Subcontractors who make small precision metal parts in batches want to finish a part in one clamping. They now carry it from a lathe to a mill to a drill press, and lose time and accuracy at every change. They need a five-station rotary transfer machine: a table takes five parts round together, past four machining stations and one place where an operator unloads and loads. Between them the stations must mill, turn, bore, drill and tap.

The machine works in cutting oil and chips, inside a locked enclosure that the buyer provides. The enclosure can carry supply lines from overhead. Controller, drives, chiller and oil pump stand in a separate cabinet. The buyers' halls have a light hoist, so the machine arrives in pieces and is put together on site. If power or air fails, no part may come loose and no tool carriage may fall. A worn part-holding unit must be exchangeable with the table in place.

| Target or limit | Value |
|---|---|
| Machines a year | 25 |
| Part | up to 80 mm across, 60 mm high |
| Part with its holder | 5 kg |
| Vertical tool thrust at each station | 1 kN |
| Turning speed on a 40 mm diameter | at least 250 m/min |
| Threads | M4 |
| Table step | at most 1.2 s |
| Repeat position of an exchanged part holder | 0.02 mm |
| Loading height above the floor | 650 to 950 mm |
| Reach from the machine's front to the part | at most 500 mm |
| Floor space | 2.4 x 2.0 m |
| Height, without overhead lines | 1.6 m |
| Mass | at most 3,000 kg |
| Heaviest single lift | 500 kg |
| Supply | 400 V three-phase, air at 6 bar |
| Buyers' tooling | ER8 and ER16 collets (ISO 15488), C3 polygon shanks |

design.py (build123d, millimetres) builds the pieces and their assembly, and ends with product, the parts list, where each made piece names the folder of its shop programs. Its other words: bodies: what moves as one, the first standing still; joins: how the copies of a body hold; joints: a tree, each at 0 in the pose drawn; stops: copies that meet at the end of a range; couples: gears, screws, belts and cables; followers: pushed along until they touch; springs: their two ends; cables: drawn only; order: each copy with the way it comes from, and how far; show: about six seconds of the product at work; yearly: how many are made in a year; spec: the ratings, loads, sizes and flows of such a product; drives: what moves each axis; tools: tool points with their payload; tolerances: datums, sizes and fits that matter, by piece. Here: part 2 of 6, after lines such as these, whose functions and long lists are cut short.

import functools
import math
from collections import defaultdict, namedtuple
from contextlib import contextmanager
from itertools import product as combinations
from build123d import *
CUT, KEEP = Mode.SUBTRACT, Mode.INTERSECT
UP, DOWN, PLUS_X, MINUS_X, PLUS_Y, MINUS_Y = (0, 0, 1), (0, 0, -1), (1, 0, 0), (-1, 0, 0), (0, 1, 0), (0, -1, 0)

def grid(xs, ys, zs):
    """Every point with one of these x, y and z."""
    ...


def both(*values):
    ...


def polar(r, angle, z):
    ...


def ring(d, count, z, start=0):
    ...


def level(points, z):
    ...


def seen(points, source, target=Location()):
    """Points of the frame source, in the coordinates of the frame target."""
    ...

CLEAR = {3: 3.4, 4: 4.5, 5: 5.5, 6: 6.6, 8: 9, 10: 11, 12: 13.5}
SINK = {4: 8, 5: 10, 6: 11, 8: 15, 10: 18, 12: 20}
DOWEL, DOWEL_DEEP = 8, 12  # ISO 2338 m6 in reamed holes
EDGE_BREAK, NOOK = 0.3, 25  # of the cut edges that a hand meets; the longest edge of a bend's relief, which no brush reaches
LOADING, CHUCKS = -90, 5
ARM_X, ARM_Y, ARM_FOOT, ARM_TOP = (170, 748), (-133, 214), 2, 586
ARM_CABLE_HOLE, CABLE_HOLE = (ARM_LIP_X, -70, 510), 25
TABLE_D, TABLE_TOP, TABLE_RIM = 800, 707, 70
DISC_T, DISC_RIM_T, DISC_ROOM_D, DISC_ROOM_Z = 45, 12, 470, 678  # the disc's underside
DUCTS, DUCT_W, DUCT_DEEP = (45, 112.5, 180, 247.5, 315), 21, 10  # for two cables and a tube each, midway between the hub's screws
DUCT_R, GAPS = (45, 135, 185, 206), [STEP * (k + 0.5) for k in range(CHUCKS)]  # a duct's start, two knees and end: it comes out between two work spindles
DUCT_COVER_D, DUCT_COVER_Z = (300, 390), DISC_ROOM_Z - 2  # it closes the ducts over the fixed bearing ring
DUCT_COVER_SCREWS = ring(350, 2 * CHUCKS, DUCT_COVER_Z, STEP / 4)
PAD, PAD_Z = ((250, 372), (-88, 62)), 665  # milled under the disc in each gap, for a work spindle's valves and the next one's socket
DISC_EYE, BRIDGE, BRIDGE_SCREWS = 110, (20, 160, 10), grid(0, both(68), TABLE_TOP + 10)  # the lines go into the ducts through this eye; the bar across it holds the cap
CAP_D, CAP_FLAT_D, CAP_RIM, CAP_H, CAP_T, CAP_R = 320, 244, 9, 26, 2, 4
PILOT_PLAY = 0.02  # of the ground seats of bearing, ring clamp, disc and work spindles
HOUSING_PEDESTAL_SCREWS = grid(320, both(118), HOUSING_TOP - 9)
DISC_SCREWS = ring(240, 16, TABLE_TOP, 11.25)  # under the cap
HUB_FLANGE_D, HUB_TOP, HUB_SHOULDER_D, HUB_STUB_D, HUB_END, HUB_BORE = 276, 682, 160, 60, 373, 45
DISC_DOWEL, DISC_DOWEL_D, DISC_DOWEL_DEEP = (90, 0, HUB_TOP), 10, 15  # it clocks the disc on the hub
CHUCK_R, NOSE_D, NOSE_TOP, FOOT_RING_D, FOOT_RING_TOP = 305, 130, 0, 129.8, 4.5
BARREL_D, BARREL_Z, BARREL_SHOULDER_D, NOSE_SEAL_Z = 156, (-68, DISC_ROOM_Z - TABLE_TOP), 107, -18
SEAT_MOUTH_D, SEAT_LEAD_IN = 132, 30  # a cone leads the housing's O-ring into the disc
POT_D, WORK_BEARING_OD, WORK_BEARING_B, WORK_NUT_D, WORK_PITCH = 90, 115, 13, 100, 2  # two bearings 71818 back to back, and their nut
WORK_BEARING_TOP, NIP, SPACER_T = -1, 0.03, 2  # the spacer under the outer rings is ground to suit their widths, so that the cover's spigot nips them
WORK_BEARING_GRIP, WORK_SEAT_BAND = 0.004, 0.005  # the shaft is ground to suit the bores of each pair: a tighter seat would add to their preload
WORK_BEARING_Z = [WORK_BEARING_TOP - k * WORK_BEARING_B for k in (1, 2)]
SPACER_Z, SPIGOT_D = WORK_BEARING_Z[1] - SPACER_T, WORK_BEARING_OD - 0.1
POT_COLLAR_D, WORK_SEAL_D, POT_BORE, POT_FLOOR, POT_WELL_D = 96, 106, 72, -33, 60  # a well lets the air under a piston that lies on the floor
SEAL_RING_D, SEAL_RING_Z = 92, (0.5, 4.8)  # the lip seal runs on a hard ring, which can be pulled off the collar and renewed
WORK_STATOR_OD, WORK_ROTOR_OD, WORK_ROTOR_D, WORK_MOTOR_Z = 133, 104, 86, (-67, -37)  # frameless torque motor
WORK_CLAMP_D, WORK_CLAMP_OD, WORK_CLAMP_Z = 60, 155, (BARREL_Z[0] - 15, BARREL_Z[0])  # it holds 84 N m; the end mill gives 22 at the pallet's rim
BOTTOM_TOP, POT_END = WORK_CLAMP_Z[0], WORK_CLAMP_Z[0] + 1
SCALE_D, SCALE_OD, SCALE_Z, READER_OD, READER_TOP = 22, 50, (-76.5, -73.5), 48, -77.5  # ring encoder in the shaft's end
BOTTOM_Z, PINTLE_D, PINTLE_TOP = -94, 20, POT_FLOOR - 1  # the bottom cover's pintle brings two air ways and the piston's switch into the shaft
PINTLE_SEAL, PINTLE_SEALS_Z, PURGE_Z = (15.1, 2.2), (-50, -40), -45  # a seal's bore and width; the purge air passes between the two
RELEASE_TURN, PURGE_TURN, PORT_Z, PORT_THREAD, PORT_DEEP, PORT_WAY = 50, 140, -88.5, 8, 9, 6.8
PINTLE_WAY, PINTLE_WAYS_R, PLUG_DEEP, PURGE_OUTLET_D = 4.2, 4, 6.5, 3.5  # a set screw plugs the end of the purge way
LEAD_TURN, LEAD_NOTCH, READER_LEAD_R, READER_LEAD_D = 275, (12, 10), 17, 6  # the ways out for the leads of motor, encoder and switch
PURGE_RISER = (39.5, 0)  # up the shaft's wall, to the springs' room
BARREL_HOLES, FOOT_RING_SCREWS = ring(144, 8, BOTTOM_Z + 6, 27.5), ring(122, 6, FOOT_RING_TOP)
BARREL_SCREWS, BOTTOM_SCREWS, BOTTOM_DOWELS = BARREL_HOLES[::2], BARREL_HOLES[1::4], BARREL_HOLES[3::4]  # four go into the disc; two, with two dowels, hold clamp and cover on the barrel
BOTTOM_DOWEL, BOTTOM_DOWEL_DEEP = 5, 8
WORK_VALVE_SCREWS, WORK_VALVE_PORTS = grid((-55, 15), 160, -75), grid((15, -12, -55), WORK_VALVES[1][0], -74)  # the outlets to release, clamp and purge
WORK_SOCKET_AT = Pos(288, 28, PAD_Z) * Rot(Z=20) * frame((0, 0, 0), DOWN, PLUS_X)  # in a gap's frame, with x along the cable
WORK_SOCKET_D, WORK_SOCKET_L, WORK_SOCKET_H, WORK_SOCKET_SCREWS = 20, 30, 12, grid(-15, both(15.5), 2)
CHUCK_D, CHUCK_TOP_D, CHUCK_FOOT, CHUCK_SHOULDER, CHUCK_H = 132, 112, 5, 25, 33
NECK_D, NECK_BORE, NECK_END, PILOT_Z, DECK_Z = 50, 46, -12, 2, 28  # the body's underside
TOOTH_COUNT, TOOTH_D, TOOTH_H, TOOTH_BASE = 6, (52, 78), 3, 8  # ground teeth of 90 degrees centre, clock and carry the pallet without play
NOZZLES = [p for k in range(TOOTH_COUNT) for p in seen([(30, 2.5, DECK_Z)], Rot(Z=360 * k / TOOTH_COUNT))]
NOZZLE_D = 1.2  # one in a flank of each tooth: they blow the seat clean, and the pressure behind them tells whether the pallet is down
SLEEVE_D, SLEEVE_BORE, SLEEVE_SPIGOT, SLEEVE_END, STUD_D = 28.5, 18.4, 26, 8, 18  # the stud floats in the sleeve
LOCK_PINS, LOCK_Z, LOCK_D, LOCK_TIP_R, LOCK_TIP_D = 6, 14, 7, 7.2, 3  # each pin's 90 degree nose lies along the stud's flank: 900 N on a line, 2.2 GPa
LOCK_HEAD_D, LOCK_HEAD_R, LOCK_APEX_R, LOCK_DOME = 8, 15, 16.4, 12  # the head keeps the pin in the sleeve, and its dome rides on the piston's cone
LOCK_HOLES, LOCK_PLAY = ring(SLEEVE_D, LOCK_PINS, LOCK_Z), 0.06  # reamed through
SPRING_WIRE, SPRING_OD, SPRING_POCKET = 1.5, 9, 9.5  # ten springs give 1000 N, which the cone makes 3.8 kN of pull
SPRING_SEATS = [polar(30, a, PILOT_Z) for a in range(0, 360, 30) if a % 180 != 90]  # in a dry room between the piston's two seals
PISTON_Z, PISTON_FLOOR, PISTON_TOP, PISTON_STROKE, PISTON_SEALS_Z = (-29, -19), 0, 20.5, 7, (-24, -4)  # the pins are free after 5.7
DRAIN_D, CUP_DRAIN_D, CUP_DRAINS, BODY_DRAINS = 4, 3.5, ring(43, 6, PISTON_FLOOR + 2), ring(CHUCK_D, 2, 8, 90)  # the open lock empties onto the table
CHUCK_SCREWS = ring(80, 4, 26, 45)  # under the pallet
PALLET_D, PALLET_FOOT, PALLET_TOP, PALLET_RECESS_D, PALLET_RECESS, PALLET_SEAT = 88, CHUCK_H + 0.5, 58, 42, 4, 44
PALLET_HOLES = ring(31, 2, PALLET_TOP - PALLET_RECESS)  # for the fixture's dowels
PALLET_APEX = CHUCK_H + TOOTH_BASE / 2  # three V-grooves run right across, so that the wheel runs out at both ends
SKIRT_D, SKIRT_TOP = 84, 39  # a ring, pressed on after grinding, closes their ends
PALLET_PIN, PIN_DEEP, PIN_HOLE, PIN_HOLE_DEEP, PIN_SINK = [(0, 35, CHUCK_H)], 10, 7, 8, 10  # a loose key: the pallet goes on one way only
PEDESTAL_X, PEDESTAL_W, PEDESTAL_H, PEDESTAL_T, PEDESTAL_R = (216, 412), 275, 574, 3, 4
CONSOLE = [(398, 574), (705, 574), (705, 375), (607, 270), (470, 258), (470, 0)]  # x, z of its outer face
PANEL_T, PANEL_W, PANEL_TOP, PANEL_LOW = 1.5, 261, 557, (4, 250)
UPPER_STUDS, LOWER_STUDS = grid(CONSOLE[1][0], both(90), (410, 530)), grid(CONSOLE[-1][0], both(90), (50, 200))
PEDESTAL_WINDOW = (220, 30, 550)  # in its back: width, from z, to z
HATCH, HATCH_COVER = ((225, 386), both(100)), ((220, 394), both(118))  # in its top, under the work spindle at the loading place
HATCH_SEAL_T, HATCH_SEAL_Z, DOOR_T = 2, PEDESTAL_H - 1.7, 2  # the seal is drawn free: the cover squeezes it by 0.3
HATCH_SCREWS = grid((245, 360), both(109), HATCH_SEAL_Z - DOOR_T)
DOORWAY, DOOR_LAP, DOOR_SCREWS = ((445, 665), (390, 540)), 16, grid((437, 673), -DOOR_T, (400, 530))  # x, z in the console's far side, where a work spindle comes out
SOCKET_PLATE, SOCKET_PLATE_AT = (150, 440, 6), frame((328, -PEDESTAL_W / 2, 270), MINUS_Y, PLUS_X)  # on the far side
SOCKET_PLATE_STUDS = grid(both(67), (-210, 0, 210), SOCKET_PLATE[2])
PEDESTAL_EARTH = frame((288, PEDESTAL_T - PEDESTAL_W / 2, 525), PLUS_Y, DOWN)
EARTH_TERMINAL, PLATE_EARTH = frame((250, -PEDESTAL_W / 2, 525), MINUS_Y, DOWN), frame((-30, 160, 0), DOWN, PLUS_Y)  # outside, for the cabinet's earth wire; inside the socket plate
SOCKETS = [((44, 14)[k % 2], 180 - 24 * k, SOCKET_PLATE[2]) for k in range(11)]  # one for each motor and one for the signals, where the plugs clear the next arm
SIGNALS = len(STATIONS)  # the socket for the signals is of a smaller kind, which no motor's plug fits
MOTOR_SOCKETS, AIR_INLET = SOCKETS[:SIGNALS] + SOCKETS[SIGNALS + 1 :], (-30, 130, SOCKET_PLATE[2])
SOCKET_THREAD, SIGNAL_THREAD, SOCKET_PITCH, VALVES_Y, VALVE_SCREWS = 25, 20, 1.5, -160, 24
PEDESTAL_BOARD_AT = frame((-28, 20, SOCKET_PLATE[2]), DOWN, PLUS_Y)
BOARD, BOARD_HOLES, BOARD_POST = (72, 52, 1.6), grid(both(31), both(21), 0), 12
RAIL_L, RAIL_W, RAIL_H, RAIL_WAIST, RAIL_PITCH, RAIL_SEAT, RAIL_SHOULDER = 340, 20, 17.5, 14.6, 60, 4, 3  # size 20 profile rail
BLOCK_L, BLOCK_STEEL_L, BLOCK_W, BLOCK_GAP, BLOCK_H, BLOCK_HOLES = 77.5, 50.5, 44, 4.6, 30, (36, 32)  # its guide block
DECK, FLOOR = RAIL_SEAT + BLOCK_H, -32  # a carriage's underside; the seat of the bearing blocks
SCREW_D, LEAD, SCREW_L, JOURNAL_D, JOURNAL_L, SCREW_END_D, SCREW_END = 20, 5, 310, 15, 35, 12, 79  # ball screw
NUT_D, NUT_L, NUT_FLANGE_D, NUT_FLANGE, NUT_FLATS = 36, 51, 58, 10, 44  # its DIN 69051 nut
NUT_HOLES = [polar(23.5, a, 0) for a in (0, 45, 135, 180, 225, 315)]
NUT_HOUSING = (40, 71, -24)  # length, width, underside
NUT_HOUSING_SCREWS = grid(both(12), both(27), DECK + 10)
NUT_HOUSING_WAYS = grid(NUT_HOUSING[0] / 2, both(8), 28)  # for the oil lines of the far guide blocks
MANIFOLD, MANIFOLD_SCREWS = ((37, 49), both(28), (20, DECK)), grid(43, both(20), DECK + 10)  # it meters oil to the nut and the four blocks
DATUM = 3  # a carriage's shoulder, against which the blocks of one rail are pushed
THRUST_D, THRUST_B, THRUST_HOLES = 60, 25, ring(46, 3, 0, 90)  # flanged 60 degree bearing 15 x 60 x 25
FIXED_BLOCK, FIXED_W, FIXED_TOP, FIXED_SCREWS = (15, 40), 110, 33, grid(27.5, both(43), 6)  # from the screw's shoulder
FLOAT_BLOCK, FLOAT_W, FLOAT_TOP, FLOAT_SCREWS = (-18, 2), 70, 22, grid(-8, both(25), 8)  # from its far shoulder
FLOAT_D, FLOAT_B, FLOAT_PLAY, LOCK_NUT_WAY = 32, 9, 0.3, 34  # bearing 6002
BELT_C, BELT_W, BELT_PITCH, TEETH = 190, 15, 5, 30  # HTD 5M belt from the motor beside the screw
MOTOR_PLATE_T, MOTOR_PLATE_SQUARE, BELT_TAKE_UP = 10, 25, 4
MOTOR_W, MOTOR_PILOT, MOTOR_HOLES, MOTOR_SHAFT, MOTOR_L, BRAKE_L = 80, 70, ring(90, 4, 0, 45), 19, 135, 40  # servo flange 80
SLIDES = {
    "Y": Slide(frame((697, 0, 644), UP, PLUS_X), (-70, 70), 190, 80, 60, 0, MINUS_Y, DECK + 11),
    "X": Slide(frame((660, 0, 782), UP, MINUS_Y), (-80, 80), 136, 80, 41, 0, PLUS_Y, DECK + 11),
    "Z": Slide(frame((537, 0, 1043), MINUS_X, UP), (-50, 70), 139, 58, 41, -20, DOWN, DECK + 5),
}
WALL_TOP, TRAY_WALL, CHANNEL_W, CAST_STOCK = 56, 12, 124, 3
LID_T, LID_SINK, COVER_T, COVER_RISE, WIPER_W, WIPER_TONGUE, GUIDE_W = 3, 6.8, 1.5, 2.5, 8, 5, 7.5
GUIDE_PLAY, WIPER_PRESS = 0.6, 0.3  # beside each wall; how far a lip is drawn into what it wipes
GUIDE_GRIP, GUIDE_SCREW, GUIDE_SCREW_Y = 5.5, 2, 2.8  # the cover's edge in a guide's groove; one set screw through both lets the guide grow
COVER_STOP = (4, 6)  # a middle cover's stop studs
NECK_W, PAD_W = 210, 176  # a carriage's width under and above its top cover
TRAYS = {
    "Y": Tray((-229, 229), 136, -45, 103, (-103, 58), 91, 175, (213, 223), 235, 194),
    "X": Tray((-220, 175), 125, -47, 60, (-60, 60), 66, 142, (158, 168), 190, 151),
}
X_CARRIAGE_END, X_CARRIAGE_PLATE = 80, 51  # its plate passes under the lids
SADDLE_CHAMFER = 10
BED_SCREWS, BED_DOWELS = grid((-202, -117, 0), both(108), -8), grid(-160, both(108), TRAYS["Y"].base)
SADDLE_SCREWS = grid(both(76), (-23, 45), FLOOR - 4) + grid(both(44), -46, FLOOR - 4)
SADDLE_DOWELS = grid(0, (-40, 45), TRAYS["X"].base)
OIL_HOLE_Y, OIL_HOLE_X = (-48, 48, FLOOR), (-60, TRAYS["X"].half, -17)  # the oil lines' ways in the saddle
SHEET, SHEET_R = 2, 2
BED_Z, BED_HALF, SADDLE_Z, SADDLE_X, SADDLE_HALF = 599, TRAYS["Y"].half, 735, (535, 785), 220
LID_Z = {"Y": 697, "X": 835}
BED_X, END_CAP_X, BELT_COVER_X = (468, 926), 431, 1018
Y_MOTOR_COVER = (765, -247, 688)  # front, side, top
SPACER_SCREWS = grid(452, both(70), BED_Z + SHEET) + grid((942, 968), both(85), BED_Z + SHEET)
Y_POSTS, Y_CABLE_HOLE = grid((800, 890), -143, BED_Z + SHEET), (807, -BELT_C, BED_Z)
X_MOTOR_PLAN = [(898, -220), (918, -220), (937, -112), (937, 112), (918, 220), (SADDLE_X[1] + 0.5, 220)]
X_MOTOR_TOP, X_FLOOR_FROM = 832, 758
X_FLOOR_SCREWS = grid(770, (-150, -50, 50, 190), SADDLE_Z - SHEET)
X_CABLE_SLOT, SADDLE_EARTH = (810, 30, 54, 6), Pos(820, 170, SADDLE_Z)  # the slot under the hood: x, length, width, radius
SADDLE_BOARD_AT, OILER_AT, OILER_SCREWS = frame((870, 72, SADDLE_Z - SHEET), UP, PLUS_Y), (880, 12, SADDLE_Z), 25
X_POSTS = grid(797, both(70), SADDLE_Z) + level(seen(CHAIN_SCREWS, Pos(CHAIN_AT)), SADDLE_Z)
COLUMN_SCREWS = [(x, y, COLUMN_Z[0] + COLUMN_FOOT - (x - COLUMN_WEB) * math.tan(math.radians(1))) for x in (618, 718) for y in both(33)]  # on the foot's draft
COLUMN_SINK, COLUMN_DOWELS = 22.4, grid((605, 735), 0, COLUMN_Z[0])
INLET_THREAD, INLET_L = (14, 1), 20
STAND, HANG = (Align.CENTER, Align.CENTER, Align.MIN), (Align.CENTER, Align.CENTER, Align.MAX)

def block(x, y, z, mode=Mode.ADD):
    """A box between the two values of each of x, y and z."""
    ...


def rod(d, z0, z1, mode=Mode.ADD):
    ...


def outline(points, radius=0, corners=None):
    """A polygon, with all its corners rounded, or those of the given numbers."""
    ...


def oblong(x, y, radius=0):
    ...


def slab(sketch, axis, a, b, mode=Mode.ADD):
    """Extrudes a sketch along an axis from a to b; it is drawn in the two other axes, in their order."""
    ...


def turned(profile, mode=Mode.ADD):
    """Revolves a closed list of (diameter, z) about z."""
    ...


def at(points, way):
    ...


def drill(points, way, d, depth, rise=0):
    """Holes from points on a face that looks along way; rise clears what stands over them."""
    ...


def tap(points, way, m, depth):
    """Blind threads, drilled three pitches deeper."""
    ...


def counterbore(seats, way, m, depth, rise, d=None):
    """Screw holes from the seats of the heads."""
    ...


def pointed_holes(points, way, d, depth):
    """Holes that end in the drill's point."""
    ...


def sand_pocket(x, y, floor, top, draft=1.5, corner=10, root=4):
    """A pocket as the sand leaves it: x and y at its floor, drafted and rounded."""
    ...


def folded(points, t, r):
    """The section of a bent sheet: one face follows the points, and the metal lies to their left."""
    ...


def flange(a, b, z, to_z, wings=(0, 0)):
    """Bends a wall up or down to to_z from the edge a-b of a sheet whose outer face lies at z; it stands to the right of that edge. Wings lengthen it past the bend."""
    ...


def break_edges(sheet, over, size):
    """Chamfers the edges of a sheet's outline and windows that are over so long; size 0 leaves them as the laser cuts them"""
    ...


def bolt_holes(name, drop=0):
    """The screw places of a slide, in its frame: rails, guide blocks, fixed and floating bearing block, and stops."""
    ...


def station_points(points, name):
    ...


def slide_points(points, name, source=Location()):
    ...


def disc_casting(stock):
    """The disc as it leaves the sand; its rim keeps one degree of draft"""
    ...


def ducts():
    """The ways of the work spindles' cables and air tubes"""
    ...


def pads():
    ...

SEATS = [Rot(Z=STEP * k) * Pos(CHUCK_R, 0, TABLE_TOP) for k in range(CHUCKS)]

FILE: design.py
def make_table_disc():
    with BuildPart() as disc:
        add(disc_casting(CAST_STOCK + 1))
        rod(TABLE_D + 9, TABLE_TOP - TABLE_RIM, TABLE_TOP, KEEP)
        rod(DISC_ROOM_D - 20, DISC_ROOM_Z - 9, DISC_ROOM_Z, CUT)
        rod(HUB_FLANGE_D, DISC_ROOM_Z, HUB_TOP, CUT)
        rod(DISC_EYE, HUB_TOP, TABLE_TOP, CUT)
        slab(ducts(), "Z", DISC_ROOM_Z, HUB_TOP + DUCT_DEEP, CUT)
        slab(pads(), "Z", TABLE_TOP - DISC_T, PAD_Z, CUT)
        drill(DISC_SCREWS, UP, CLEAR[12], TABLE_TOP - HUB_TOP)
        drill([DISC_DOWEL], DOWN, DISC_DOWEL_D, TABLE_TOP - HUB_TOP)
        tap(level(BRIDGE_SCREWS, TABLE_TOP), UP, 5, 12)
        tap(level(DUCT_COVER_SCREWS, DISC_ROOM_Z), DOWN, 4, 8)
        drill(ring(2 * CHUCK_R, CHUCKS, DISC_ROOM_Z), DOWN, BARREL_D + 1, 0, DISC_T)
        drill(ring(2 * CHUCK_R, CHUCKS, TABLE_TOP), UP, NOSE_D, DISC_T)
        with Locations(*ring(2 * CHUCK_R, CHUCKS, DISC_ROOM_Z)):
            Cone(SEAT_MOUTH_D / 2, NOSE_D / 2, (SEAT_MOUTH_D - NOSE_D) / 2 / math.tan(math.radians(SEAT_LEAD_IN)), align=STAND, mode=CUT)
        for seat, angle in zip(SEATS, GAPS):
            tap(level(seen(BARREL_SCREWS, seat), DISC_ROOM_Z), DOWN, 5, 14)
            tap(level(seen(WORK_VALVE_SCREWS, seat), PAD_Z), DOWN, 5, 14)
            tap(level(seen(WORK_SOCKET_SCREWS, Rot(Z=angle) * WORK_SOCKET_AT), PAD_Z), DOWN, 4, 8)
    return disc.part


def make_duct_cover():
    with BuildPart() as cover:
        add(make_sleeve(*DUCT_COVER_D, DUCT_COVER_Z, DISC_ROOM_Z))
        drill(DUCT_COVER_SCREWS, DOWN, CLEAR[4], DISC_ROOM_Z - DUCT_COVER_Z)
    return cover.part


def make_cap_bridge():
    width, length, t = BRIDGE
    with BuildPart() as bridge:
        slab(oblong(both(width / 2), both(length / 2), 4), "Z", TABLE_TOP, TABLE_TOP + t)
        drill(BRIDGE_SCREWS, UP, CLEAR[5], t)
        drill([(0, 0, TABLE_TOP)], DOWN, 8, t)
    return bridge.part


CAP_SECTION = [(CAP_D / 2, 0), (CAP_D / 2, CAP_RIM), (CAP_FLAT_D / 2, CAP_H), (0, CAP_H)]


def make_cap():
    with BuildPart() as cap:
        revolve(Plane.XZ * folded(CAP_SECTION, CAP_T, CAP_R), Axis.Z)
    return cap.part


# ======== Work spindle ========
def ring_groove(bore, z):
    """Root diameter and flanks of the groove for an O-ring of 3 that seals in this bore."""
    return (bore - 4.8, z - 2, z + 2)


def groove(d, z0, z1):
    turned([(d, z0), (d + 12, z0), (d + 12, z1), (d, z1)], CUT)


def radial_holes(points, d, depth, holes=drill):
    for x, y, z in points:
        holes([(x, y, z)], (x, y, 0), d, depth)


NOSE_SEAT = NOSE_D - PILOT_PLAY  # ground with the bearings' seat
NOSE_SIDE = [(NOSE_D - 1, NOSE_TOP), (NOSE_SEAT, NOSE_TOP - 0.5), (NOSE_SEAT, BARREL_Z[1]), (BARREL_D, BARREL_Z[1]), (BARREL_D, BARREL_Z[0])]
NOSE_INSIDE = [(WORK_BEARING_OD + 1, NOSE_TOP), (WORK_BEARING_OD, NOSE_TOP - 0.5), (WORK_BEARING_OD, SPACER_Z), (BARREL_SHOULDER_D, SPACER_Z)]
STATOR_SEAT_D = WORK_STATOR_OD + 0.04
BARREL_INSIDE = [(STATOR_SEAT_D + 1, BARREL_Z[0]), (STATOR_SEAT_D, BARREL_Z[0] + 0.5), (STATOR_SEAT_D, WORK_MOTOR_Z[1]), (BARREL_SHOULDER_D, WORK_MOTOR_Z[1])]
FOOT_RING_SIDE = [(SPIGOT_D - 0.6, WORK_BEARING_TOP - NIP), (SPIGOT_D, WORK_BEARING_TOP - NIP + 0.3), (SPIGOT_D, NOSE_TOP), (FOOT_RING_D, NOSE_TOP), (FOOT_RING_D, FOOT_RING_TOP)]
POT_SEAT, POT_ROTOR_SEAT, SCALE_SEAT = POT_D + WORK_BEARING_GRIP, WORK_ROTOR_D + 0.06, SCALE_OD + 0.06  # the shrunk rotor closes the purge way's cross hole
SEAL_RING_SEAT = SEAL_RING_D + 0.08
POT_RELIEF = (POT_D - 3, WORK_BEARING_Z[1] - 2, WORK_BEARING_Z[1] + 1)
POT_SIDE = [(WORK_CLAMP_D - 1, POT_END), (WORK_CLAMP_D, POT_END + 0.5), (WORK_CLAMP_D, WORK_MOTOR_Z[0]), (WORK_ROTOR_D - 2, WORK_MOTOR_Z[0]), (POT_ROTOR_SEAT, WORK_MOTOR_Z[0] + 1),
            (POT_ROTOR_SEAT, WORK_MOTOR_Z[1]), (POT_D - 2, WORK_MOTOR_Z[1]), (POT_D, WORK_MOTOR_Z[1] + 1), (POT_D, POT_RELIEF[1]), (POT_SEAT, POT_RELIEF[2]),
            (POT_SEAT, WORK_BEARING_TOP), (POT_COLLAR_D, WORK_BEARING_TOP), (POT_COLLAR_D, SEAL_RING_Z[0]), (SEAL_RING_SEAT, SEAL_RING_Z[0]), (SEAL_RING_SEAT, CHUCK_FOOT - 0.5),
            (SEAL_RING_D - 1, CHUCK_FOOT)]
SEAL_RING_SIDE = [(POT_COLLAR_D - 1, SEAL_RING_Z[1]), (POT_COLLAR_D, SEAL_RING_Z[1] - 0.5), (POT_COLLAR_D, SEAL_RING_Z[0])]
POT_INSIDE = [(POT_BORE + 1, CHUCK_FOOT), (POT_BORE, CHUCK_FOOT - 1.5), (POT_BORE, POT_FLOOR), (POT_WELL_D, POT_FLOOR), (POT_WELL_D, PINTLE_TOP), (PINTLE_D, PINTLE_TOP)]
POT_RECESS = [(SCALE_SEAT + 1, POT_END), (SCALE_SEAT, POT_END + 0.5), (SCALE_SEAT, SCALE_Z[1])]
POT_MOUTH = [(PINTLE_D + 2, SCALE_Z[1]), (PINTLE_D, SCALE_Z[1] + 3)]
PURGE_NOTCH = ((PURGE_RISER[0] - 2, 0, CHUCK_FOOT), 9, 6)  # it opens the riser into the bore, under the chuck body's pilot
BOTTOM_SIDE = [(PINTLE_D - 1.3, PINTLE_TOP), (PINTLE_D - 0.3, PINTLE_TOP - 0.5), (PINTLE_D - 0.3, READER_TOP), (SCALE_D - 0.06, READER_TOP - 1), (SCALE_D - 0.06, BOTTOM_TOP),
               (BARREL_D, BOTTOM_TOP), (BARREL_D, BOTTOM_Z)]
PINTLE_GROOVES = [(PINTLE_SEAL[0], z - PINTLE_SEAL[1] / 2, z + PINTLE_SEAL[1] / 2) for z in PINTLE_SEALS_Z] + [(PINTLE_D - 4, PURGE_Z - 2, PURGE_Z + 2)]
PINTLE_WAYS = [polar(PINTLE_WAYS_R, turn, PINTLE_TOP) for turn in (RELEASE_TURN, PURGE_TURN, LEAD_TURN)]
AIR_PORTS, PURGE_OUTLET = [polar(BARREL_D / 2, turn, PORT_Z) for turn in (RELEASE_TURN, PURGE_TURN)], polar(PINTLE_D / 2, PURGE_TURN, PURGE_Z)
LEAD_PORT, READER_LEAD, PORT_WAY_DEEP = polar(BARREL_D / 2, LEAD_TURN, PORT_Z), polar(READER_LEAD_R, LEAD_TURN, BOTTOM_TOP), BARREL_D / 2 - PINTLE_WAYS_R - 1


def lead_notch():
    return Rot(Z=LEAD_TURN) * oblong((WORK_STATOR_OD / 2 - 8, BARREL_D / 2 + 8), both(LEAD_NOTCH[0] / 2))


def make_spindle_housing():
    with BuildPart() as housing:
        turned(NOSE_SIDE + BARREL_INSIDE + NOSE_INSIDE[::-1])
        groove(*ring_groove(NOSE_D, NOSE_SEAL_Z))
        drill(level(BARREL_SCREWS, BARREL_Z[0]), DOWN, CLEAR[5], BARREL_Z[1] - BARREL_Z[0])
        tap(level(BOTTOM_SCREWS, BARREL_Z[0]), DOWN, 5, 13)
        drill(level(BOTTOM_DOWELS, BARREL_Z[0]), DOWN, BOTTOM_DOWEL, BOTTOM_DOWEL_DEEP)
        tap(level(FOOT_RING_SCREWS, NOSE_TOP), UP, 3, 9)
        slab(lead_notch(), "Z", BARREL_Z[0], BARREL_Z[0] + LEAD_NOTCH[1], CUT)
    return housing.part


def make_bearing_spacer():
    return make_sleeve(BARREL_SHOULDER_D, SPIGOT_D, SPACER_Z, WORK_BEARING_Z[1])


def make_bearing_cover():
    with BuildPart() as cover:
        turned(FOOT_RING_SIDE + [(WORK_SEAL_D, FOOT_RING_TOP), (WORK_SEAL_D, WORK_BEARING_TOP - NIP)])
        with Locations(*FOOT_RING_SCREWS):
            CounterSinkHole(CLEAR[3] / 2, LID_SINK / 2, counter_sink_angle=90)
    return cover.part


def make_chuck_cylinder():
    with BuildPart() as pot:
        turned(POT_SIDE + POT_INSIDE + POT_MOUTH[::-1] + POT_RECESS[::-1])
        groove(*POT_RELIEF)
        tap(level(CHUCK_SCREWS, CHUCK_FOOT), UP, 4, 11)
        drill([(*PURGE_RISER, CHUCK_FOOT)], UP, PINTLE_WAY, CHUCK_FOOT - PURGE_Z + 2)
        drill([PURGE_NOTCH[0]], UP, *PURGE_NOTCH[1:])
        radial_holes([(POT_ROTOR_SEAT / 2, 0, PURGE_Z)], PURGE_OUTLET_D, (POT_ROTOR_SEAT - PINTLE_D) / 2 + 1)
    return pot.part


def make_seal_ring():
    with BuildPart() as seal_ring:
        turned(SEAL_RING_SIDE + [(SEAL_RING_D, z) for z in SEAL_RING_Z])
    return seal_ring.part


def make_spindle_cover():
    with BuildPart() as cover:
        turned([(0, PINTLE_TOP), *BOTTOM_SIDE, (0, BOTTOM_Z)])
        for way in PINTLE_GROOVES:
            groove(*way)
        pointed_holes(PINTLE_WAYS, UP, PINTLE_WAY, PINTLE_TOP - PORT_Z)
        drill([PINTLE_WAYS[1]], UP, 5, PLUG_DEEP)
        pointed_holes([READER_LEAD], UP, READER_LEAD_D, BOTTOM_TOP - PORT_Z)
        radial_holes([PURGE_OUTLET], PURGE_OUTLET_D, PINTLE_D / 2 - PINTLE_WAYS_R)
        radial_holes(AIR_PORTS, PORT_THREAD, PORT_DEEP)
        radial_holes(AIR_PORTS + [LEAD_PORT], PORT_WAY, PORT_WAY_DEEP, pointed_holes)
        counterbore(BARREL_SCREWS + BOTTOM_SCREWS, DOWN, 5, 6, 6)
        drill(level(BOTTOM_DOWELS, BOTTOM_Z), DOWN, BOTTOM_DOWEL, BOTTOM_TOP - BOTTOM_Z)
    return cover.part


# ======== Chuck ========
CHUCK_SIDE = [(NECK_D - 1, NECK_END), (NECK_D, NECK_END + 0.5), (NECK_D, PILOT_Z), (POT_BORE - 1, PILOT_Z), (POT_BORE - 0.02, PILOT_Z + 0.5),
              (POT_BORE - 0.02, CHUCK_FOOT), (CHUCK_D, CHUCK_FOOT), (CHUCK_D, CHUCK_SHOULDER), (CHUCK_TOP_D, CHUCK_H)]
CHUCK_INSIDE = [(NECK_BORE + 1, NECK_END), (NECK_BORE, NECK_END + 1.5), (NECK_BORE, DECK_Z), (SLEEVE_SPIGOT, DECK_Z), (SLEEVE_SPIGOT, CHUCK_H)]
SLEEVE_SEAT = SLEEVE_SPIGOT + 0.04  # pressed in; the pins push the sleeve onto its shoulder
SLEEVE_SIDE = [(SLEEVE_SPIGOT - 1, CHUCK_H), (SLEEVE_SEAT, CHUCK_H - 0.5), (SLEEVE_SEAT, DECK_Z), (SLEEVE_D, DECK_Z), (SLEEVE_D, SLEEVE_END + 0.5), (SLEEVE_D - 1, SLEEVE_END)]

SLEEVE_INSIDE = [(SLEEVE_BORE + 2, CHUCK_H), (SLEEVE_BORE, CHUCK_H - 1), (SLEEVE_BORE, SLEEVE_END)]
PISTON_D, PISTON_NECK_D, CUP_OD, CUP_D = POT_BORE - 0.08, NECK_BORE - 0.12, NECK_BORE - 3, 37  # round the cup is a gutter that leads to the body's drains
PISTON_GROOVES = [ring_groove(bore, z) for bore, z in zip((POT_BORE, NECK_BORE), PISTON_SEALS_Z)]
PISTON_SIDE = [(PISTON_D - 2, PISTON_Z[0]), (PISTON_D, PISTON_Z[0] + 1), (PISTON_D, PISTON_Z[1] - 0.5), (PISTON_D - 1, PISTON_Z[1]), (PISTON_NECK_D, PISTON_Z[1]),
               (PISTON_NECK_D, PISTON_FLOOR - 0.5), (CUP_OD, PISTON_FLOOR - 0.5), (CUP_OD, PISTON_TOP - 1), (CUP_OD - 2, PISTON_TOP)]
WEDGE_ANGLE = math.radians(6)  # the piston's cone, which presses the pins in; it can go on 4 past the drawn place, and so pull down 0.42 more
WEDGE, WEDGE_D = 2 * math.tan(WEDGE_ANGLE), 2 * (LOCK_APEX_R - LOCK_DOME + LOCK_DOME / math.cos(WEDGE_ANGLE))  # its diameter on the pins' axes
PISTON_INSIDE = [(33, PISTON_TOP), (WEDGE_D - 5.5 * WEDGE, LOCK_Z + 5.5), (WEDGE_D + 0.25 * WEDGE, LOCK_Z - 0.25), (CUP_D, LOCK_Z - 3.2), (CUP_D, PISTON_FLOOR)]
LOCK_SHANK, LOCK_RIM_R = LOCK_D - LOCK_PLAY, LOCK_APEX_R - LOCK_DOME + math.sqrt(LOCK_DOME**2 - LOCK_HEAD_D**2 / 4)
LOCK_SIDE = [(LOCK_TIP_D, LOCK_TIP_R), (LOCK_SHANK, LOCK_TIP_R + (LOCK_SHANK - LOCK_TIP_D) / 2), (LOCK_SHANK, LOCK_HEAD_R), (LOCK_HEAD_D, LOCK_HEAD_R), (LOCK_HEAD_D, LOCK_RIM_R)]
STUD_SHANK, STUD_ROOT_D, STUD_TOP, STUD_THREAD = STUD_D - 0.04, 13, CHUCK_H + 5, 13  # the pins stay 0.7 off the root
STUD_FLANK = LOCK_Z - LOCK_TIP_D / 2 + LOCK_TIP_R - STUD_ROOT_D / 2  # the ground 45 degree flank on which the pins pull
STUD_SIDE = [(STUD_D - 3, SLEEVE_END), (STUD_SHANK, SLEEVE_END + 1.5), (STUD_SHANK, STUD_FLANK - (STUD_SHANK - STUD_ROOT_D) / 2), (STUD_ROOT_D, STUD_FLANK),
             (STUD_ROOT_D, LOCK_Z + 2.5), (STUD_SHANK, LOCK_Z + 6), (STUD_SHANK, STUD_TOP - 0.5), (STUD_D - 1, STUD_TOP)]
SKIRT_SEAT = SKIRT_D + 0.08
PALLET_SIDE = [(SKIRT_D - 1, PALLET_FOOT), (SKIRT_SEAT, PALLET_FOOT + 0.5), (SKIRT_SEAT, SKIRT_TOP), (PALLET_D, SKIRT_TOP), (PALLET_D, PALLET_TOP - 1), (PALLET_D - 2, PALLET_TOP)]
PALLET_INSIDE = [(PALLET_RECESS_D, PALLET_TOP), (PALLET_RECESS_D, PALLET_TOP - PALLET_RECESS), (SINK[10], PALLET_TOP - PALLET_RECESS), (SINK[10], PALLET_SEAT), (CLEAR[10], PALLET_SEAT)]
PALLET_UNDER = [(CLEAR[10], STUD_TOP), (STUD_D, STUD_TOP), (STUD_D, PALLET_FOOT)]
SKIRT_SIDE, SKIRT_INSIDE = [(PALLET_D, PALLET_FOOT), (PALLET_D, SKIRT_TOP)], [(SKIRT_D + 0.8, SKIRT_TOP), (SKIRT_D, SKIRT_TOP - 0.4), (SKIRT_D, PALLET_FOOT)]


def chuck_tooth():
    base, crest = TOOTH_BASE / 2, TOOTH_BASE / 2 - TOOTH_H
    with BuildPart() as tooth:
        slab(outline([(-base, CHUCK_H), (base, CHUCK_H), (crest, CHUCK_H + TOOTH_H), (-crest, CHUCK_H + TOOTH_H)]), "X", 0, TOOTH_D[1])
        add(make_sleeve(*TOOTH_D, CHUCK_H, CHUCK_H + TOOTH_H), mode=KEEP)
    return tooth.part


def pallet_groove():
    half = PALLET_APEX - PALLET_FOOT
    with BuildPart() as vee:
        slab(outline([(-half, PALLET_FOOT), (half, PALLET_FOOT), (0, PALLET_APEX)]), "X", 0, PALLET_D / 2)
    return vee.part


def make_chuck_body():
    tooth = chuck_tooth()
    with BuildPart() as body:
        turned(CHUCK_SIDE + CHUCK_INSIDE[::-1])
        with PolarLocations(0, TOOTH_COUNT):
            add(tooth)
        counterbore(CHUCK_SCREWS, UP, 4, CHUCK_H, CHUCK_H)
        drill(SPRING_SEATS, DOWN, SPRING_POCKET, DECK_Z - PILOT_Z)
        drill(NOZZLES, DOWN, NOZZLE_D, CHUCK_H + TOOTH_H - DECK_Z)
        drill(PALLET_PIN, UP, 6, PIN_DEEP + 2)
        radial_holes(BODY_DRAINS, DRAIN_D, (CHUCK_D - NECK_BORE) / 2 + 1)
    return body.part


def make_lock_sleeve():
    with BuildPart() as sleeve:
        turned(SLEEVE_SIDE + SLEEVE_INSIDE[::-1])
        radial_holes(LOCK_HOLES, LOCK_D, (SLEEVE_D - SLEEVE_BORE) / 2 + 1.5)
    return sleeve.part


def make_lock_pin():
    """Its z is the distance from the chuck's axis"""
    with BuildPart() as pin:
        with BuildSketch(Plane.XZ):
            with BuildLine():
                Polyline((0, LOCK_APEX_R), (0, LOCK_TIP_R), *[(d / 2, z) for d, z in LOCK_SIDE])
                RadiusArc((0, LOCK_APEX_R), (LOCK_HEAD_D / 2, LOCK_RIM_R), LOCK_DOME)
            make_face()
        revolve(axis=Axis.Z)
    return pin.part


def make_chuck_piston():
    with BuildPart() as piston:
        turned([(0, PISTON_Z[0]), *PISTON_SIDE, *PISTON_INSIDE, (0, PISTON_FLOOR)])
        for way in PISTON_GROOVES:
            groove(*way)
        radial_holes(CUP_DRAINS, CUP_DRAIN_D, (CUP_OD - CUP_D) / 2 + 1)
    return piston.part


def make_draw_stud():
    with BuildPart() as stud:
        turned([(0, STUD_SIDE[0][1]), *STUD_SIDE, (0, STUD_TOP)])
        tap([(0, 0, STUD_TOP)], UP, 10, STUD_THREAD)
    return stud.part


def make_pallet():
    vee = pallet_groove()
    with BuildPart() as pallet:
        turned(PALLET_SIDE + PALLET_INSIDE + PALLET_UNDER)
        with PolarLocations(0, TOOTH_COUNT):
            add(vee, mode=CUT)
        drill(PALLET_HOLES, UP, 4, 8)
        with at(level(PALLET_PIN, PALLET_FOOT), DOWN):
            CounterSinkHole(PIN_HOLE / 2, PIN_SINK / 2, PIN_HOLE_DEEP, counter_sink_angle=90)
    return pallet.part


def make_pallet_skirt():
    with BuildPart() as skirt:
        turned(SKIRT_SIDE + SKIRT_INSIDE)
    return skirt.part


# ======== Pedestal ========
CONSOLE_HALF = PEDESTAL_W / 2 - 2 * PEDESTAL_T
DOOR_AT = Pos(0, -CONSOLE_HALF - PEDESTAL_T, 0)


def make_pedestal_body(edge=EDGE_BREAK):
    (back, front), half = PEDESTAL_X, PEDESTAL_W / 2
    with BuildPart() as body:
        slab(folded([(front, half), (back, half), (back, -half), (front, -half)], PEDESTAL_T, PEDESTAL_R), "Z", 0, PEDESTAL_H)
        slab(oblong(both(PEDESTAL_WINDOW[0] / 2), PEDESTAL_WINDOW[1:], 15), "X", back, back + PEDESTAL_T, CUT)
        extrude(SOCKET_PLATE_AT * oblong(both(SOCKET_PLATE[0] / 2 - 16), both(SOCKET_PLATE[1] / 2 - 20), 8), amount=PEDESTAL_T, dir=PLUS_Y, mode=CUT)
        drill(seen(level(SOCKET_PLATE_STUDS, -PEDESTAL_T), SOCKET_PLATE_AT) + [PEDESTAL_EARTH.position], PLUS_Y, 5, PEDESTAL_T)
        drill([EARTH_TERMINAL.position], MINUS_Y, 5, PEDESTAL_T)
        break_edges(body, PEDESTAL_T, edge)
    return body.part


def make_pedestal_top():
    with BuildPart() as top:
        slab(oblong((PEDESTAL_X[0], PEDESTAL_X[1] + 2), both(PEDESTAL_W / 2), PEDESTAL_R + PEDESTAL_T), "Z", PEDESTAL_H, ARM_TOP)
        drill(level(HOUSING_PEDESTAL_SCREWS, ARM_TOP), UP, 8, ARM_TOP - PEDESTAL_H)
        slab(oblong(*HATCH, 15), "Z", PEDESTAL_H, ARM_TOP, CUT)
        drill(level(HATCH_SCREWS, ARM_TOP), UP, 5, ARM_TOP - PEDESTAL_H)
    return top.part


def make_hatch_cover():
    with BuildPart() as cover:
        slab(oblong(*HATCH_COVER, 6), "Z", HATCH_SEAL_Z - DOOR_T, HATCH_SEAL_Z)
        drill(HATCH_SCREWS, DOWN, CLEAR[5], DOOR_T)
    return cover.part


def make_hatch_seal():
    with BuildPart() as seal:
        slab(oblong(*HATCH_COVER, 6) - oblong(*HATCH, 15), "Z", HATCH_SEAL_Z, HATCH_SEAL_Z + HATCH_SEAL_T)
        drill(level(HATCH_SCREWS, HATCH_SEAL_Z), DOWN, CLEAR[5], HATCH_SEAL_T)
    return seal.part


def make_console_side(edge=EDGE_BREAK):
    with BuildPart() as side:
        slab(outline(CONSOLE + [(CONSOLE[0][0], 0)], PEDESTAL_R + PEDESTAL_T, [1, 2, 3]), "Y", 0, PEDESTAL_T)
        break_edges(side, PEDESTAL_T, edge)
    return side.part


def make_console_door_side(edge=EDGE_BREAK):
    with BuildPart() as side:
        add(make_console_side(edge=0))
        slab(oblong(*DOORWAY, 15), "Y", 0, PEDESTAL_T, CUT)
        drill([(x, 0, z) for x, _, z in DOOR_SCREWS], MINUS_Y, 5, PEDESTAL_T)
        break_edges(side, PEDESTAL_T, edge)
    return side.part


def make_service_door():
    with BuildPart() as door:
        slab(oblong(*[(low - DOOR_LAP, high + DOOR_LAP) for low, high in DOORWAY], 8), "Y", -DOOR_T, 0)
        drill(DOOR_SCREWS, MINUS_Y, CLEAR[5], DOOR_T)
    return door.part


def make_console_front(edge=EDGE_BREAK):
    with BuildPart() as front:
        slab(folded(CONSOLE[::-1], PEDESTAL_T, PEDESTAL_R), "Y", -CONSOLE_HALF, CONSOLE_HALF)
        drill(UPPER_STUDS + LOWER_STUDS, PLUS_X, 7, PEDESTAL_T)
        break_edges(front, PEDESTAL_T, edge)
    return front.part


def make_upper_panel(edge=EDGE_BREAK):
    knee, foot = Vector(CONSOLE[2]), Vector(CONSOLE[3])
    with BuildPart() as panel:
        slab(folded([(knee.X, PANEL_TOP), knee, foot + (knee - foot).normalized() * 6], PANEL_T, PEDESTAL_R + PEDESTAL_T), "Y", -PANEL_W / 2, PANEL_W / 2)
        fillet(panel.edges().filter_by(Axis.X).group_by(Axis.Z)[-1], 8)
        break_edges(panel, PANEL_T, edge)
    return panel.part


def make_lower_panel(edge=EDGE_BREAK):
    with BuildPart() as panel:
        slab(oblong(both(PANEL_W / 2), PANEL_LOW, 3), "X", CONSOLE[-1][0], CONSOLE[-1][0] + PANEL_T)
        break_edges(panel, PANEL_T, edge)
    return panel.part


def make_socket_plate(edge=EDGE_BREAK):
    w, h, t = SOCKET_PLATE
    with BuildPart() as plate:
        slab(oblong(both(w / 2), both(h / 2), 8), "Z", 0, t)
        drill(SOCKET_PLATE_STUDS, UP, CLEAR[5], t)
        drill(MOTOR_SOCKETS, UP, SOCKET_THREAD, t)
        drill([SOCKETS[SIGNALS]], UP, SIGNAL_THREAD, t)
        drill([AIR_INLET], UP, INLET_THREAD[0], t)
        drill([PLATE_EARTH.position], DOWN, 5, t)
        drill(seen(BOARD_HOLES, PEDESTAL_BOARD_AT), UP, 4.2, t)
        drill(grid(both(VALVE_SCREWS), VALVES_Y, t), UP, 5, t)
        break_edges(plate, t, edge)
    return plate.part


def make_terminal_board():
    with BuildPart() as board:
        slab(oblong(both(BOARD[0] / 2), both(BOARD[1] / 2)), "Z", 0, BOARD[2])
        drill(BOARD_HOLES, DOWN, 3.2, BOARD[2])
    return board.part


# ======== Parts of every slide ========
def make_fixed_bearing_block():
    with BuildPart() as housing:
        block(FIXED_BLOCK, both(FIXED_W / 2), (FLOOR, FIXED_TOP))
        chamfer(housing.edges().filter_by(Axis.X).group_by(Axis.Z)[-1], 2)
        drill([(THRUST_B, 0, 0)], MINUS_X, THRUST_D, 0, THRUST_B)
        drill([(FIXED_BLOCK[1], 0, 0)], PLUS_X, LOCK_NUT_WAY, THRUST_B)
        drill([(FIXED_BLOCK[1], x, y) for x, y, _ in THRUST_HOLES], PLUS_X, 6, THRUST_B)
        drill(grid(FIXED_BLOCK[1], both(MOTOR_PLATE_SQUARE), both(MOTOR_PLATE_SQUARE)), PLUS_X, 6, THRUST_B)
        counterbore(FIXED_SCREWS, UP, 10, 40, FIXED_TOP)
    return housing.part


def make_floating_bearing_block():
    with BuildPart() as housing:
        block(FLOAT_BLOCK, both(FLOAT_W / 2), (FLOOR, FLOAT_TOP))
        chamfer(housing.edges().filter_by(Axis.X).group_by(Axis.Z)[-1], 2)
        drill([(FLOAT_BLOCK[1], 0, 0)], PLUS_X, FLOAT_D, FLOAT_BLOCK[1] + FLOAT_B + FLOAT_PLAY)
        drill([(FLOAT_BLOCK[1], 0, 0)], PLUS_X, 25, 30)
        counterbore(FLOAT_SCREWS, UP, 8, 40, FLOAT_TOP)
    return housing.part


def make_nut_housing():
    length, width, under = NUT_HOUSING
    with BuildPart() as housing:
        block(both(length / 2), both(width / 2), (under, DECK))
        drill([(length / 2, 0, 0)], PLUS_X, NUT_D, length)
        tap([(length / 2, x, y) for x, y, _ in NUT_HOLES], PLUS_X, 6, 12)
        tap(level(NUT_HOUSING_SCREWS, DECK), UP, 6, 12)
        drill(NUT_HOUSING_WAYS, PLUS_X, 5.5, length)
    return housing.part


def make_motor_plate():  # the motor slides in its slots to tension the belt; a key reaches its screws beside the belt
    near, far, end = MOTOR_PLATE_SQUARE + 10, MOTOR_W / 2 + 1, BELT_C + MOTOR_W / 2 + 2
    half = [(-near, near), (60, near), (BELT_C - far, far), (end, far)]
    with BuildPart() as plate:
        slab(outline(half + [(x, -y) for x, y in reversed(half)], 6, [0, 3, 4, 7]), "Z", 0, MOTOR_PLATE_T)
        with BuildSketch():
            with Locations((BELT_C, 0)):
                SlotCenterToCenter(BELT_TAKE_UP, MOTOR_PILOT + 0.1)
                with Locations(*MOTOR_HOLES):
                    SlotCenterToCenter(BELT_TAKE_UP, CLEAR[6])
        extrude(amount=MOTOR_PLATE_T, mode=CUT)
        rod(36, 0, MOTOR_PLATE_T, CUT)
        drill(grid(both(MOTOR_PLATE_SQUARE), both(MOTOR_PLATE_SQUARE), 0), DOWN, CLEAR[6], MOTOR_PLATE_T)
    return plate.part


# ======== Bed, saddle and their covers ========
def tray_pockets(name, top):
    """The cast room of a bed or saddle, open at the driven end"""
    t = TRAYS[name]
    x, ledge = (t.x[0] + TRAY_WALL + 2, t.x[1] + 40), RAIL_SEAT + RAIL_SHOULDER
    return [sand_pocket(x, both(t.half - TRAY_WALL), ledge, top), sand_pocket((x[0] + 5, x[1]), both(CHANNEL_W / 2), FLOOR + CAST_STOCK, ledge + 1)]


def tray_seats(name):
    """Outlines of the milled floor and of the two rail seats"""
    s, t = SLIDES[name], TRAYS[name]
    floor = oblong((s.shoulder - SCREW_L + FLOAT_BLOCK[0] - 4, t.x[1] + 20), both(FIXED_W / 2 + 1), 10)
    return floor, oblong(both(RAIL_L / 2 + 20), both(s.gauge + RAIL_W / 2 + 0.05), 10)


def lid_screws(name, end):
    t = TRAYS[name]
    return grid([end * x for x in t.lid_screws], both(t.half - 5.5), WALL_TOP)


def tray(name):
    t, (floor, seats), (rails, _, fixed, floating, stops) = TRAYS[name], tray_seats(name), bolt_holes(name)
    with BuildPart() as casting:
        block(t.x, both(t.half), (t.base, WALL_TOP))
        chamfer(casting.edges().filter_by(Axis.Z), EDGE_BREAK)
        add(tray_pockets(name, WALL_TOP + 10), mode=CUT)
        slab(floor, "Z", FLOOR, RAIL_SEAT, CUT)
        slab(seats, "Z", RAIL_SEAT, WALL_TOP, CUT)
        for end in (-1, 1):
            block((end * t.lid_from, end * 300), both(t.half), (WALL_TOP - LID_T, WALL_TOP), CUT)
            tap(level(lid_screws(name, end), WALL_TOP - LID_T), UP, 3, 7)
        tap(rails, UP, 5, 13)
        drill(level(fixed, FLOOR), UP, 10, FLOOR - t.base)
        drill(level(floating + stops, FLOOR), UP, 8, FLOOR - t.base)
    return casting.part


def make_bed():
    with BuildPart() as bed:
        add(tray("Y"))
        counterbore(BED_SCREWS, UP, 12, 40, 20)
        drill(BED_DOWELS, DOWN, DOWEL, 20)
    return bed.part


def make_saddle():
    t = TRAYS["X"]
    with BuildPart() as saddle:
        add(tray("X"))
        slab(outline([(t.x[0], -t.half), (t.x[0] + SADDLE_CHAMFER, -t.half), (t.x[0], SADDLE_CHAMFER - t.half)]), "Z", t.base, WALL_TOP, CUT)
        counterbore(SADDLE_SCREWS, UP, 10, 11, 5)
        drill(SADDLE_DOWELS, DOWN, DOWEL, FLOOR - t.base)
        tap(level(slide_points(X_FLOOR_SCREWS, "X"), t.base), DOWN, 5, 11)
        drill([OIL_HOLE_Y], UP, 8.5, FLOOR - t.base)
        drill([OIL_HOLE_X], PLUS_Y, 8.5, t.half - CHANNEL_W / 2 + 2)
    return saddle.part


def make_bed_spacer():
    half = BED_HALF - 1
    side = [(440, 85), (BED_X[0], 85), (BED_X[0], half), (BED_X[1], half), (BED_X[1], 98), (978, 98)]  # the two tongues carry covers
    with BuildPart() as spacer:
        slab(outline(side + [(x, -y) for x, y in reversed(side)], 4), "Z", ARM_TOP, BED_Z)
        drill(level(station_points(BED_SCREWS, "Y"), BED_Z), UP, CLEAR[12], BED_Z - ARM_TOP)
        drill(station_points(BED_DOWELS, "Y"), UP, DOWEL + 0.5, BED_Z - ARM_TOP)
        drill(level(SPACER_SCREWS, BED_Z), UP, 5, BED_Z - ARM_TOP)
    return spacer.part


COVER_SEAT = WALL_TOP + 2 * COVER_RISE - COVER_T


def cover_screws(name):
    return grid(both(SLIDES[name].blocks), both(PAD_W / 2 + 8), COVER_SEAT + COVER_T)


def datum_shoulder(name, length):
    edge = SLIDES[name].gauge + BLOCK_W / 2
    block(length, (edge, edge + DATUM), (DECK - DATUM, DECK))


def carriage(name):
    t = TRAYS[name]
    with BuildPart() as part:
        block(both(t.neck), both(NECK_W / 2), (DECK, COVER_SEAT))
        if name == "X":
            block(both(X_CARRIAGE_END), both(NECK_W / 2), (DECK, X_CARRIAGE_PLATE))
        block(t.pad, both(PAD_W / 2), (COVER_SEAT, t.pad_top))
        datum_shoulder(name, both(X_CARRIAGE_END if name == "X" else t.neck))
        counterbore(bolt_holes(name)[1], UP, 5, 11, 50)
        counterbore(NUT_HOUSING_SCREWS, UP, 6, 10, 50)
        counterbore(MANIFOLD_SCREWS, UP, 5, 10, 50)
        tap(level(cover_screws(name), COVER_SEAT), UP, 4, 9)
    return part.part


def make_y_carriage():
    top, saddle = TRAYS["Y"].pad_top, SLIDES["X"].at
    with BuildPart() as part:
        add(carriage("Y"))
        tap(level(slide_points(SADDLE_SCREWS, "Y", saddle), top), UP, 10, 22)
        drill(slide_points(SADDLE_DOWELS, "Y", saddle), UP, DOWEL, DOWEL_DEEP)
        drill(level(slide_points([OIL_HOLE_Y], "Y", saddle), top), UP, 8.5, top - DECK)
    return part.part


def make_x_carriage():
    top = TRAYS["X"].pad_top
    with BuildPart() as part:
        add(carriage("X"))
        drill(level(slide_points(COLUMN_SCREWS, "X"), top), UP, 10, top - DECK)
        drill(slide_points(COLUMN_DOWELS, "X"), UP, DOWEL, DOWEL_DEEP)
    return part.part


def lid(name, end, to):
    """The fixed cover over one end of a bed or saddle; the middle cover bares its screws at the far end of its way."""
    with BuildPart() as part:
        block((end * TRAYS[name].lid_from, to), both(TRAYS[name].half), (WALL_TOP - LID_T, WALL_TOP))
        with Locations(*lid_screws(name, end)):
            CounterSinkHole(CLEAR[3] / 2, LID_SINK / 2, counter_sink_angle=90)
    return part.part


def make_y_front_lid():
    return lid("Y", -1, END_CAP_X - SLIDES["Y"].at.position.X)


def make_y_rear_lid():
    return lid("Y", 1, BELT_COVER_X - SLIDES["Y"].at.position.X)


def make_x_lid():
    return lid("X", 1, SADDLE_HALF)


def cover_stops(name):
    """The studs under a middle cover: they meet the lids' edges at the ends of its way"""
    t = TRAYS[name]
    return grid(both(t.lid_from - SLIDES[name].travel[1] / 2 - COVER_STOP[0] / 2), t.half - TRAY_WALL - COVER_STOP[0] / 2, WALL_TOP + COVER_RISE)


def middle_cover(name):
    """The carriage drags it along by the ends of its window, through half the stroke."""
    t, top = TRAYS[name], WALL_TOP + COVER_RISE
    with BuildPart() as cover:
        block(both(t.mid - WIPER_W), both(t.half + GUIDE_GRIP), (top - COVER_T, top))
        block(both(t.neck + SLIDES[name].travel[1] / 2 + 1), both(NECK_W / 2 + 1.5), (WALL_TOP, top), CUT)
        drill(cover_stops(name), UP, COVER_STOP[0], COVER_T)
        drill(grid(0, both(t.half + GUIDE_SCREW_Y), top), UP, GUIDE_SCREW + 0.2, COVER_T)
    return cover.part


def top_cover(name):
    t = TRAYS[name]
    with BuildPart() as cover:
        block(both(t.top - WIPER_W), both(t.half), (COVER_SEAT, COVER_SEAT + COVER_T))
        block((t.pad[0] - 0.5, t.pad[1] + 0.5), both(PAD_W / 2 + 0.5), (COVER_SEAT, t.pad_top), CUT)
        drill(cover_screws(name), UP, CLEAR[4], COVER_T)
    return cover.part


GUIDE_Z = (-3.5, 4)
GUIDE_SECTION = [(-6, 0), (GUIDE_PLAY, 0), (GUIDE_PLAY, GUIDE_Z[0]), (GUIDE_W, GUIDE_Z[0]), (GUIDE_W, GUIDE_Z[1]), (GUIDE_PLAY, GUIDE_Z[1]),  # from the wall's outer edge
                 (GUIDE_PLAY, COVER_RISE), (GUIDE_GRIP, COVER_RISE), (GUIDE_GRIP, COVER_RISE - COVER_T), (-6, COVER_RISE - COVER_T)]
WIPER_SECTION = [(-WIPER_TONGUE, 0), (WIPER_W - 3, 0), (WIPER_W, -WIPER_PRESS), (WIPER_W, 0.8), (3, COVER_RISE),  # from the cover's end
                 (0, COVER_RISE), (0, COVER_RISE - COVER_T), (-WIPER_TONGUE, COVER_RISE - COVER_T)]


def guide_half(name):
    return TRAYS[name].mid - WIPER_W - WIPER_TONGUE - 0.5


def guide(name):
    with BuildPart() as strip:
        slab(outline(GUIDE_SECTION), "X", -guide_half(name), guide_half(name))
        drill([(0, GUIDE_SCREW_Y, GUIDE_Z[1])], UP, GUIDE_SCREW, GUIDE_Z[1] - GUIDE_Z[0])
    return strip.part


def wiper(name):
    with BuildPart() as strip:
        slab(outline(WIPER_SECTION), "Y", -TRAYS[name].half, TRAYS[name].half)
    return strip.part


def make_y_middle_cover():
    return middle_cover("Y")


def make_x_middle_cover():
    return middle_cover("X")


def make_y_top_cover():
    return top_cover("Y")


def make_x_top_cover():
    return top_cover("X")


def make_y_guide():
    return guide("Y")


def make_x_guide():
    return guide("X")


def make_y_wiper():
    return wiper("Y")


def make_x_wiper():
    return wiper("X")


BEND, WING = SHEET + SHEET_R, SHEET_R - 0.3  # a wall's outer face from the edge of its floor; how far it reaches into a corner


def make_bed_end_cap():
    x, y = (END_CAP_X + BEND, BED_X[0] - 0.5), BED_HALF - BEND
    with BuildPart() as cap:
        block(x, both(y), (BED_Z, BED_Z + SHEET))
        flange((x[0], y - 1), (x[0], 1 - y), BED_Z, LID_Z["Y"], (WING + 3, WING + 3))
        flange((x[0] + 1, -y), (x[1], -y), BED_Z, LID_Z["Y"], (WING + 1, 0))
        flange((x[1], y), (x[0] + 1, y), BED_Z, LID_Z["Y"], (0, WING + 1))
        drill(SPACER_SCREWS[:2], UP, CLEAR[5], SHEET)
    return cap.part


def make_y_belt_cover(edge=EDGE_BREAK):
    front, side, top = Y_MOTOR_COVER
    x, y = (BED_X[1] + 0.5, BELT_COVER_X - BEND), (side + BEND + 0.5, BED_HALF - BEND)
    with BuildPart() as cover:
        block(x, y, (BED_Z, BED_Z + SHEET))
        block((front + BEND, x[0]), (y[0], -BED_HALF - 0.5), (BED_Z, BED_Z + SHEET))
        flange((x[1], y[0]), (x[1], y[1] - 1), BED_Z, LID_Z["Y"], (0, WING + 3))
        flange((x[1] - 1, y[1]), (x[0], y[1]), BED_Z, LID_Z["Y"], (WING + 1, 0))
        block((x[1], BELT_COVER_X), (side, -BED_HALF), (top - SHEET - 0.3, LID_Z["Y"]), CUT)
        drill(SPACER_SCREWS[2:] + Y_POSTS, UP, CLEAR[5], SHEET)
        drill([Y_CABLE_HOLE], DOWN, CABLE_HOLE, SHEET)
        break_edges(cover, NOOK, edge)
    return cover.part

def make_y_motor_cover(edge=EDGE_BREAK):
    front, side, top = Y_MOTOR_COVER
    x, y = (front + BEND, BELT_COVER_X), (side + BEND, -BED_HALF - 0.5)
    with BuildPart() as cover:
        block(x, y, (top - SHEET, top))
        flange((x[0] + 1, y[0]), (x[1], y[0]), top, BED_Z, (WING + 3, 0))
        flange((x[0], y[1]), (x[0], y[0] + 1), top, BED_Z, (0, WING + 1))
        drill(level(Y_POSTS, top), UP, CLEAR[5], SHEET)
        break_edges(cover, NOOK, edge)
    return cover.part


def make_x_belt_cover(edge=EDGE_BREAK):
    z, x, y, saddle_end = SADDLE_Z - SHEET, SADDLE_X[0] + BEND, BEND - SADDLE_HALF, -TRAYS["X"].x[1] - 0.5
    split = X_MOTOR_PLAN[0][0] - 0.5
    with BuildPart() as cover:
        slab(outline([(x, y), (X_MOTOR_PLAN[1][0], y), *X_MOTOR_PLAN[2:5], (X_FLOOR_FROM, SADDLE_HALF), (X_FLOOR_FROM, saddle_end), (x, saddle_end)]), "Z", z, SADDLE_Z)
        flange((x + 1, y), (split, y), z, LID_Z["X"], (WING + 3, 0))
        flange((x, saddle_end), (x, y + 1), z, LID_Z["X"], (0, WING + 1))
        block((SADDLE_X[1], split), (-SADDLE_HALF, y), (X_MOTOR_TOP - SHEET - 0.3, LID_Z["X"]), CUT)
        drill(X_FLOOR_SCREWS + level(X_POSTS, z), DOWN, CLEAR[5], SHEET)
        drill(seen(BOARD_HOLES, SADDLE_BOARD_AT), DOWN, 4.2, SHEET)
        drill([SADDLE_EARTH.position], UP, 5, SHEET)
        drill(seen(grid(both(OILER_SCREWS), 0, 0), Pos(OILER_AT)), UP, CLEAR[5], SHEET)
        break_edges(cover, NOOK, edge)
    return cover.part


def make_x_motor_wall(edge=EDGE_BREAK):
    with BuildPart() as wall:
        slab(folded(X_MOTOR_PLAN, SHEET, SHEET_R), "Z", SADDLE_Z + 0.3, X_MOTOR_TOP - SHEET)
        break_edges(wall, SHEET, edge)
    return wall.part
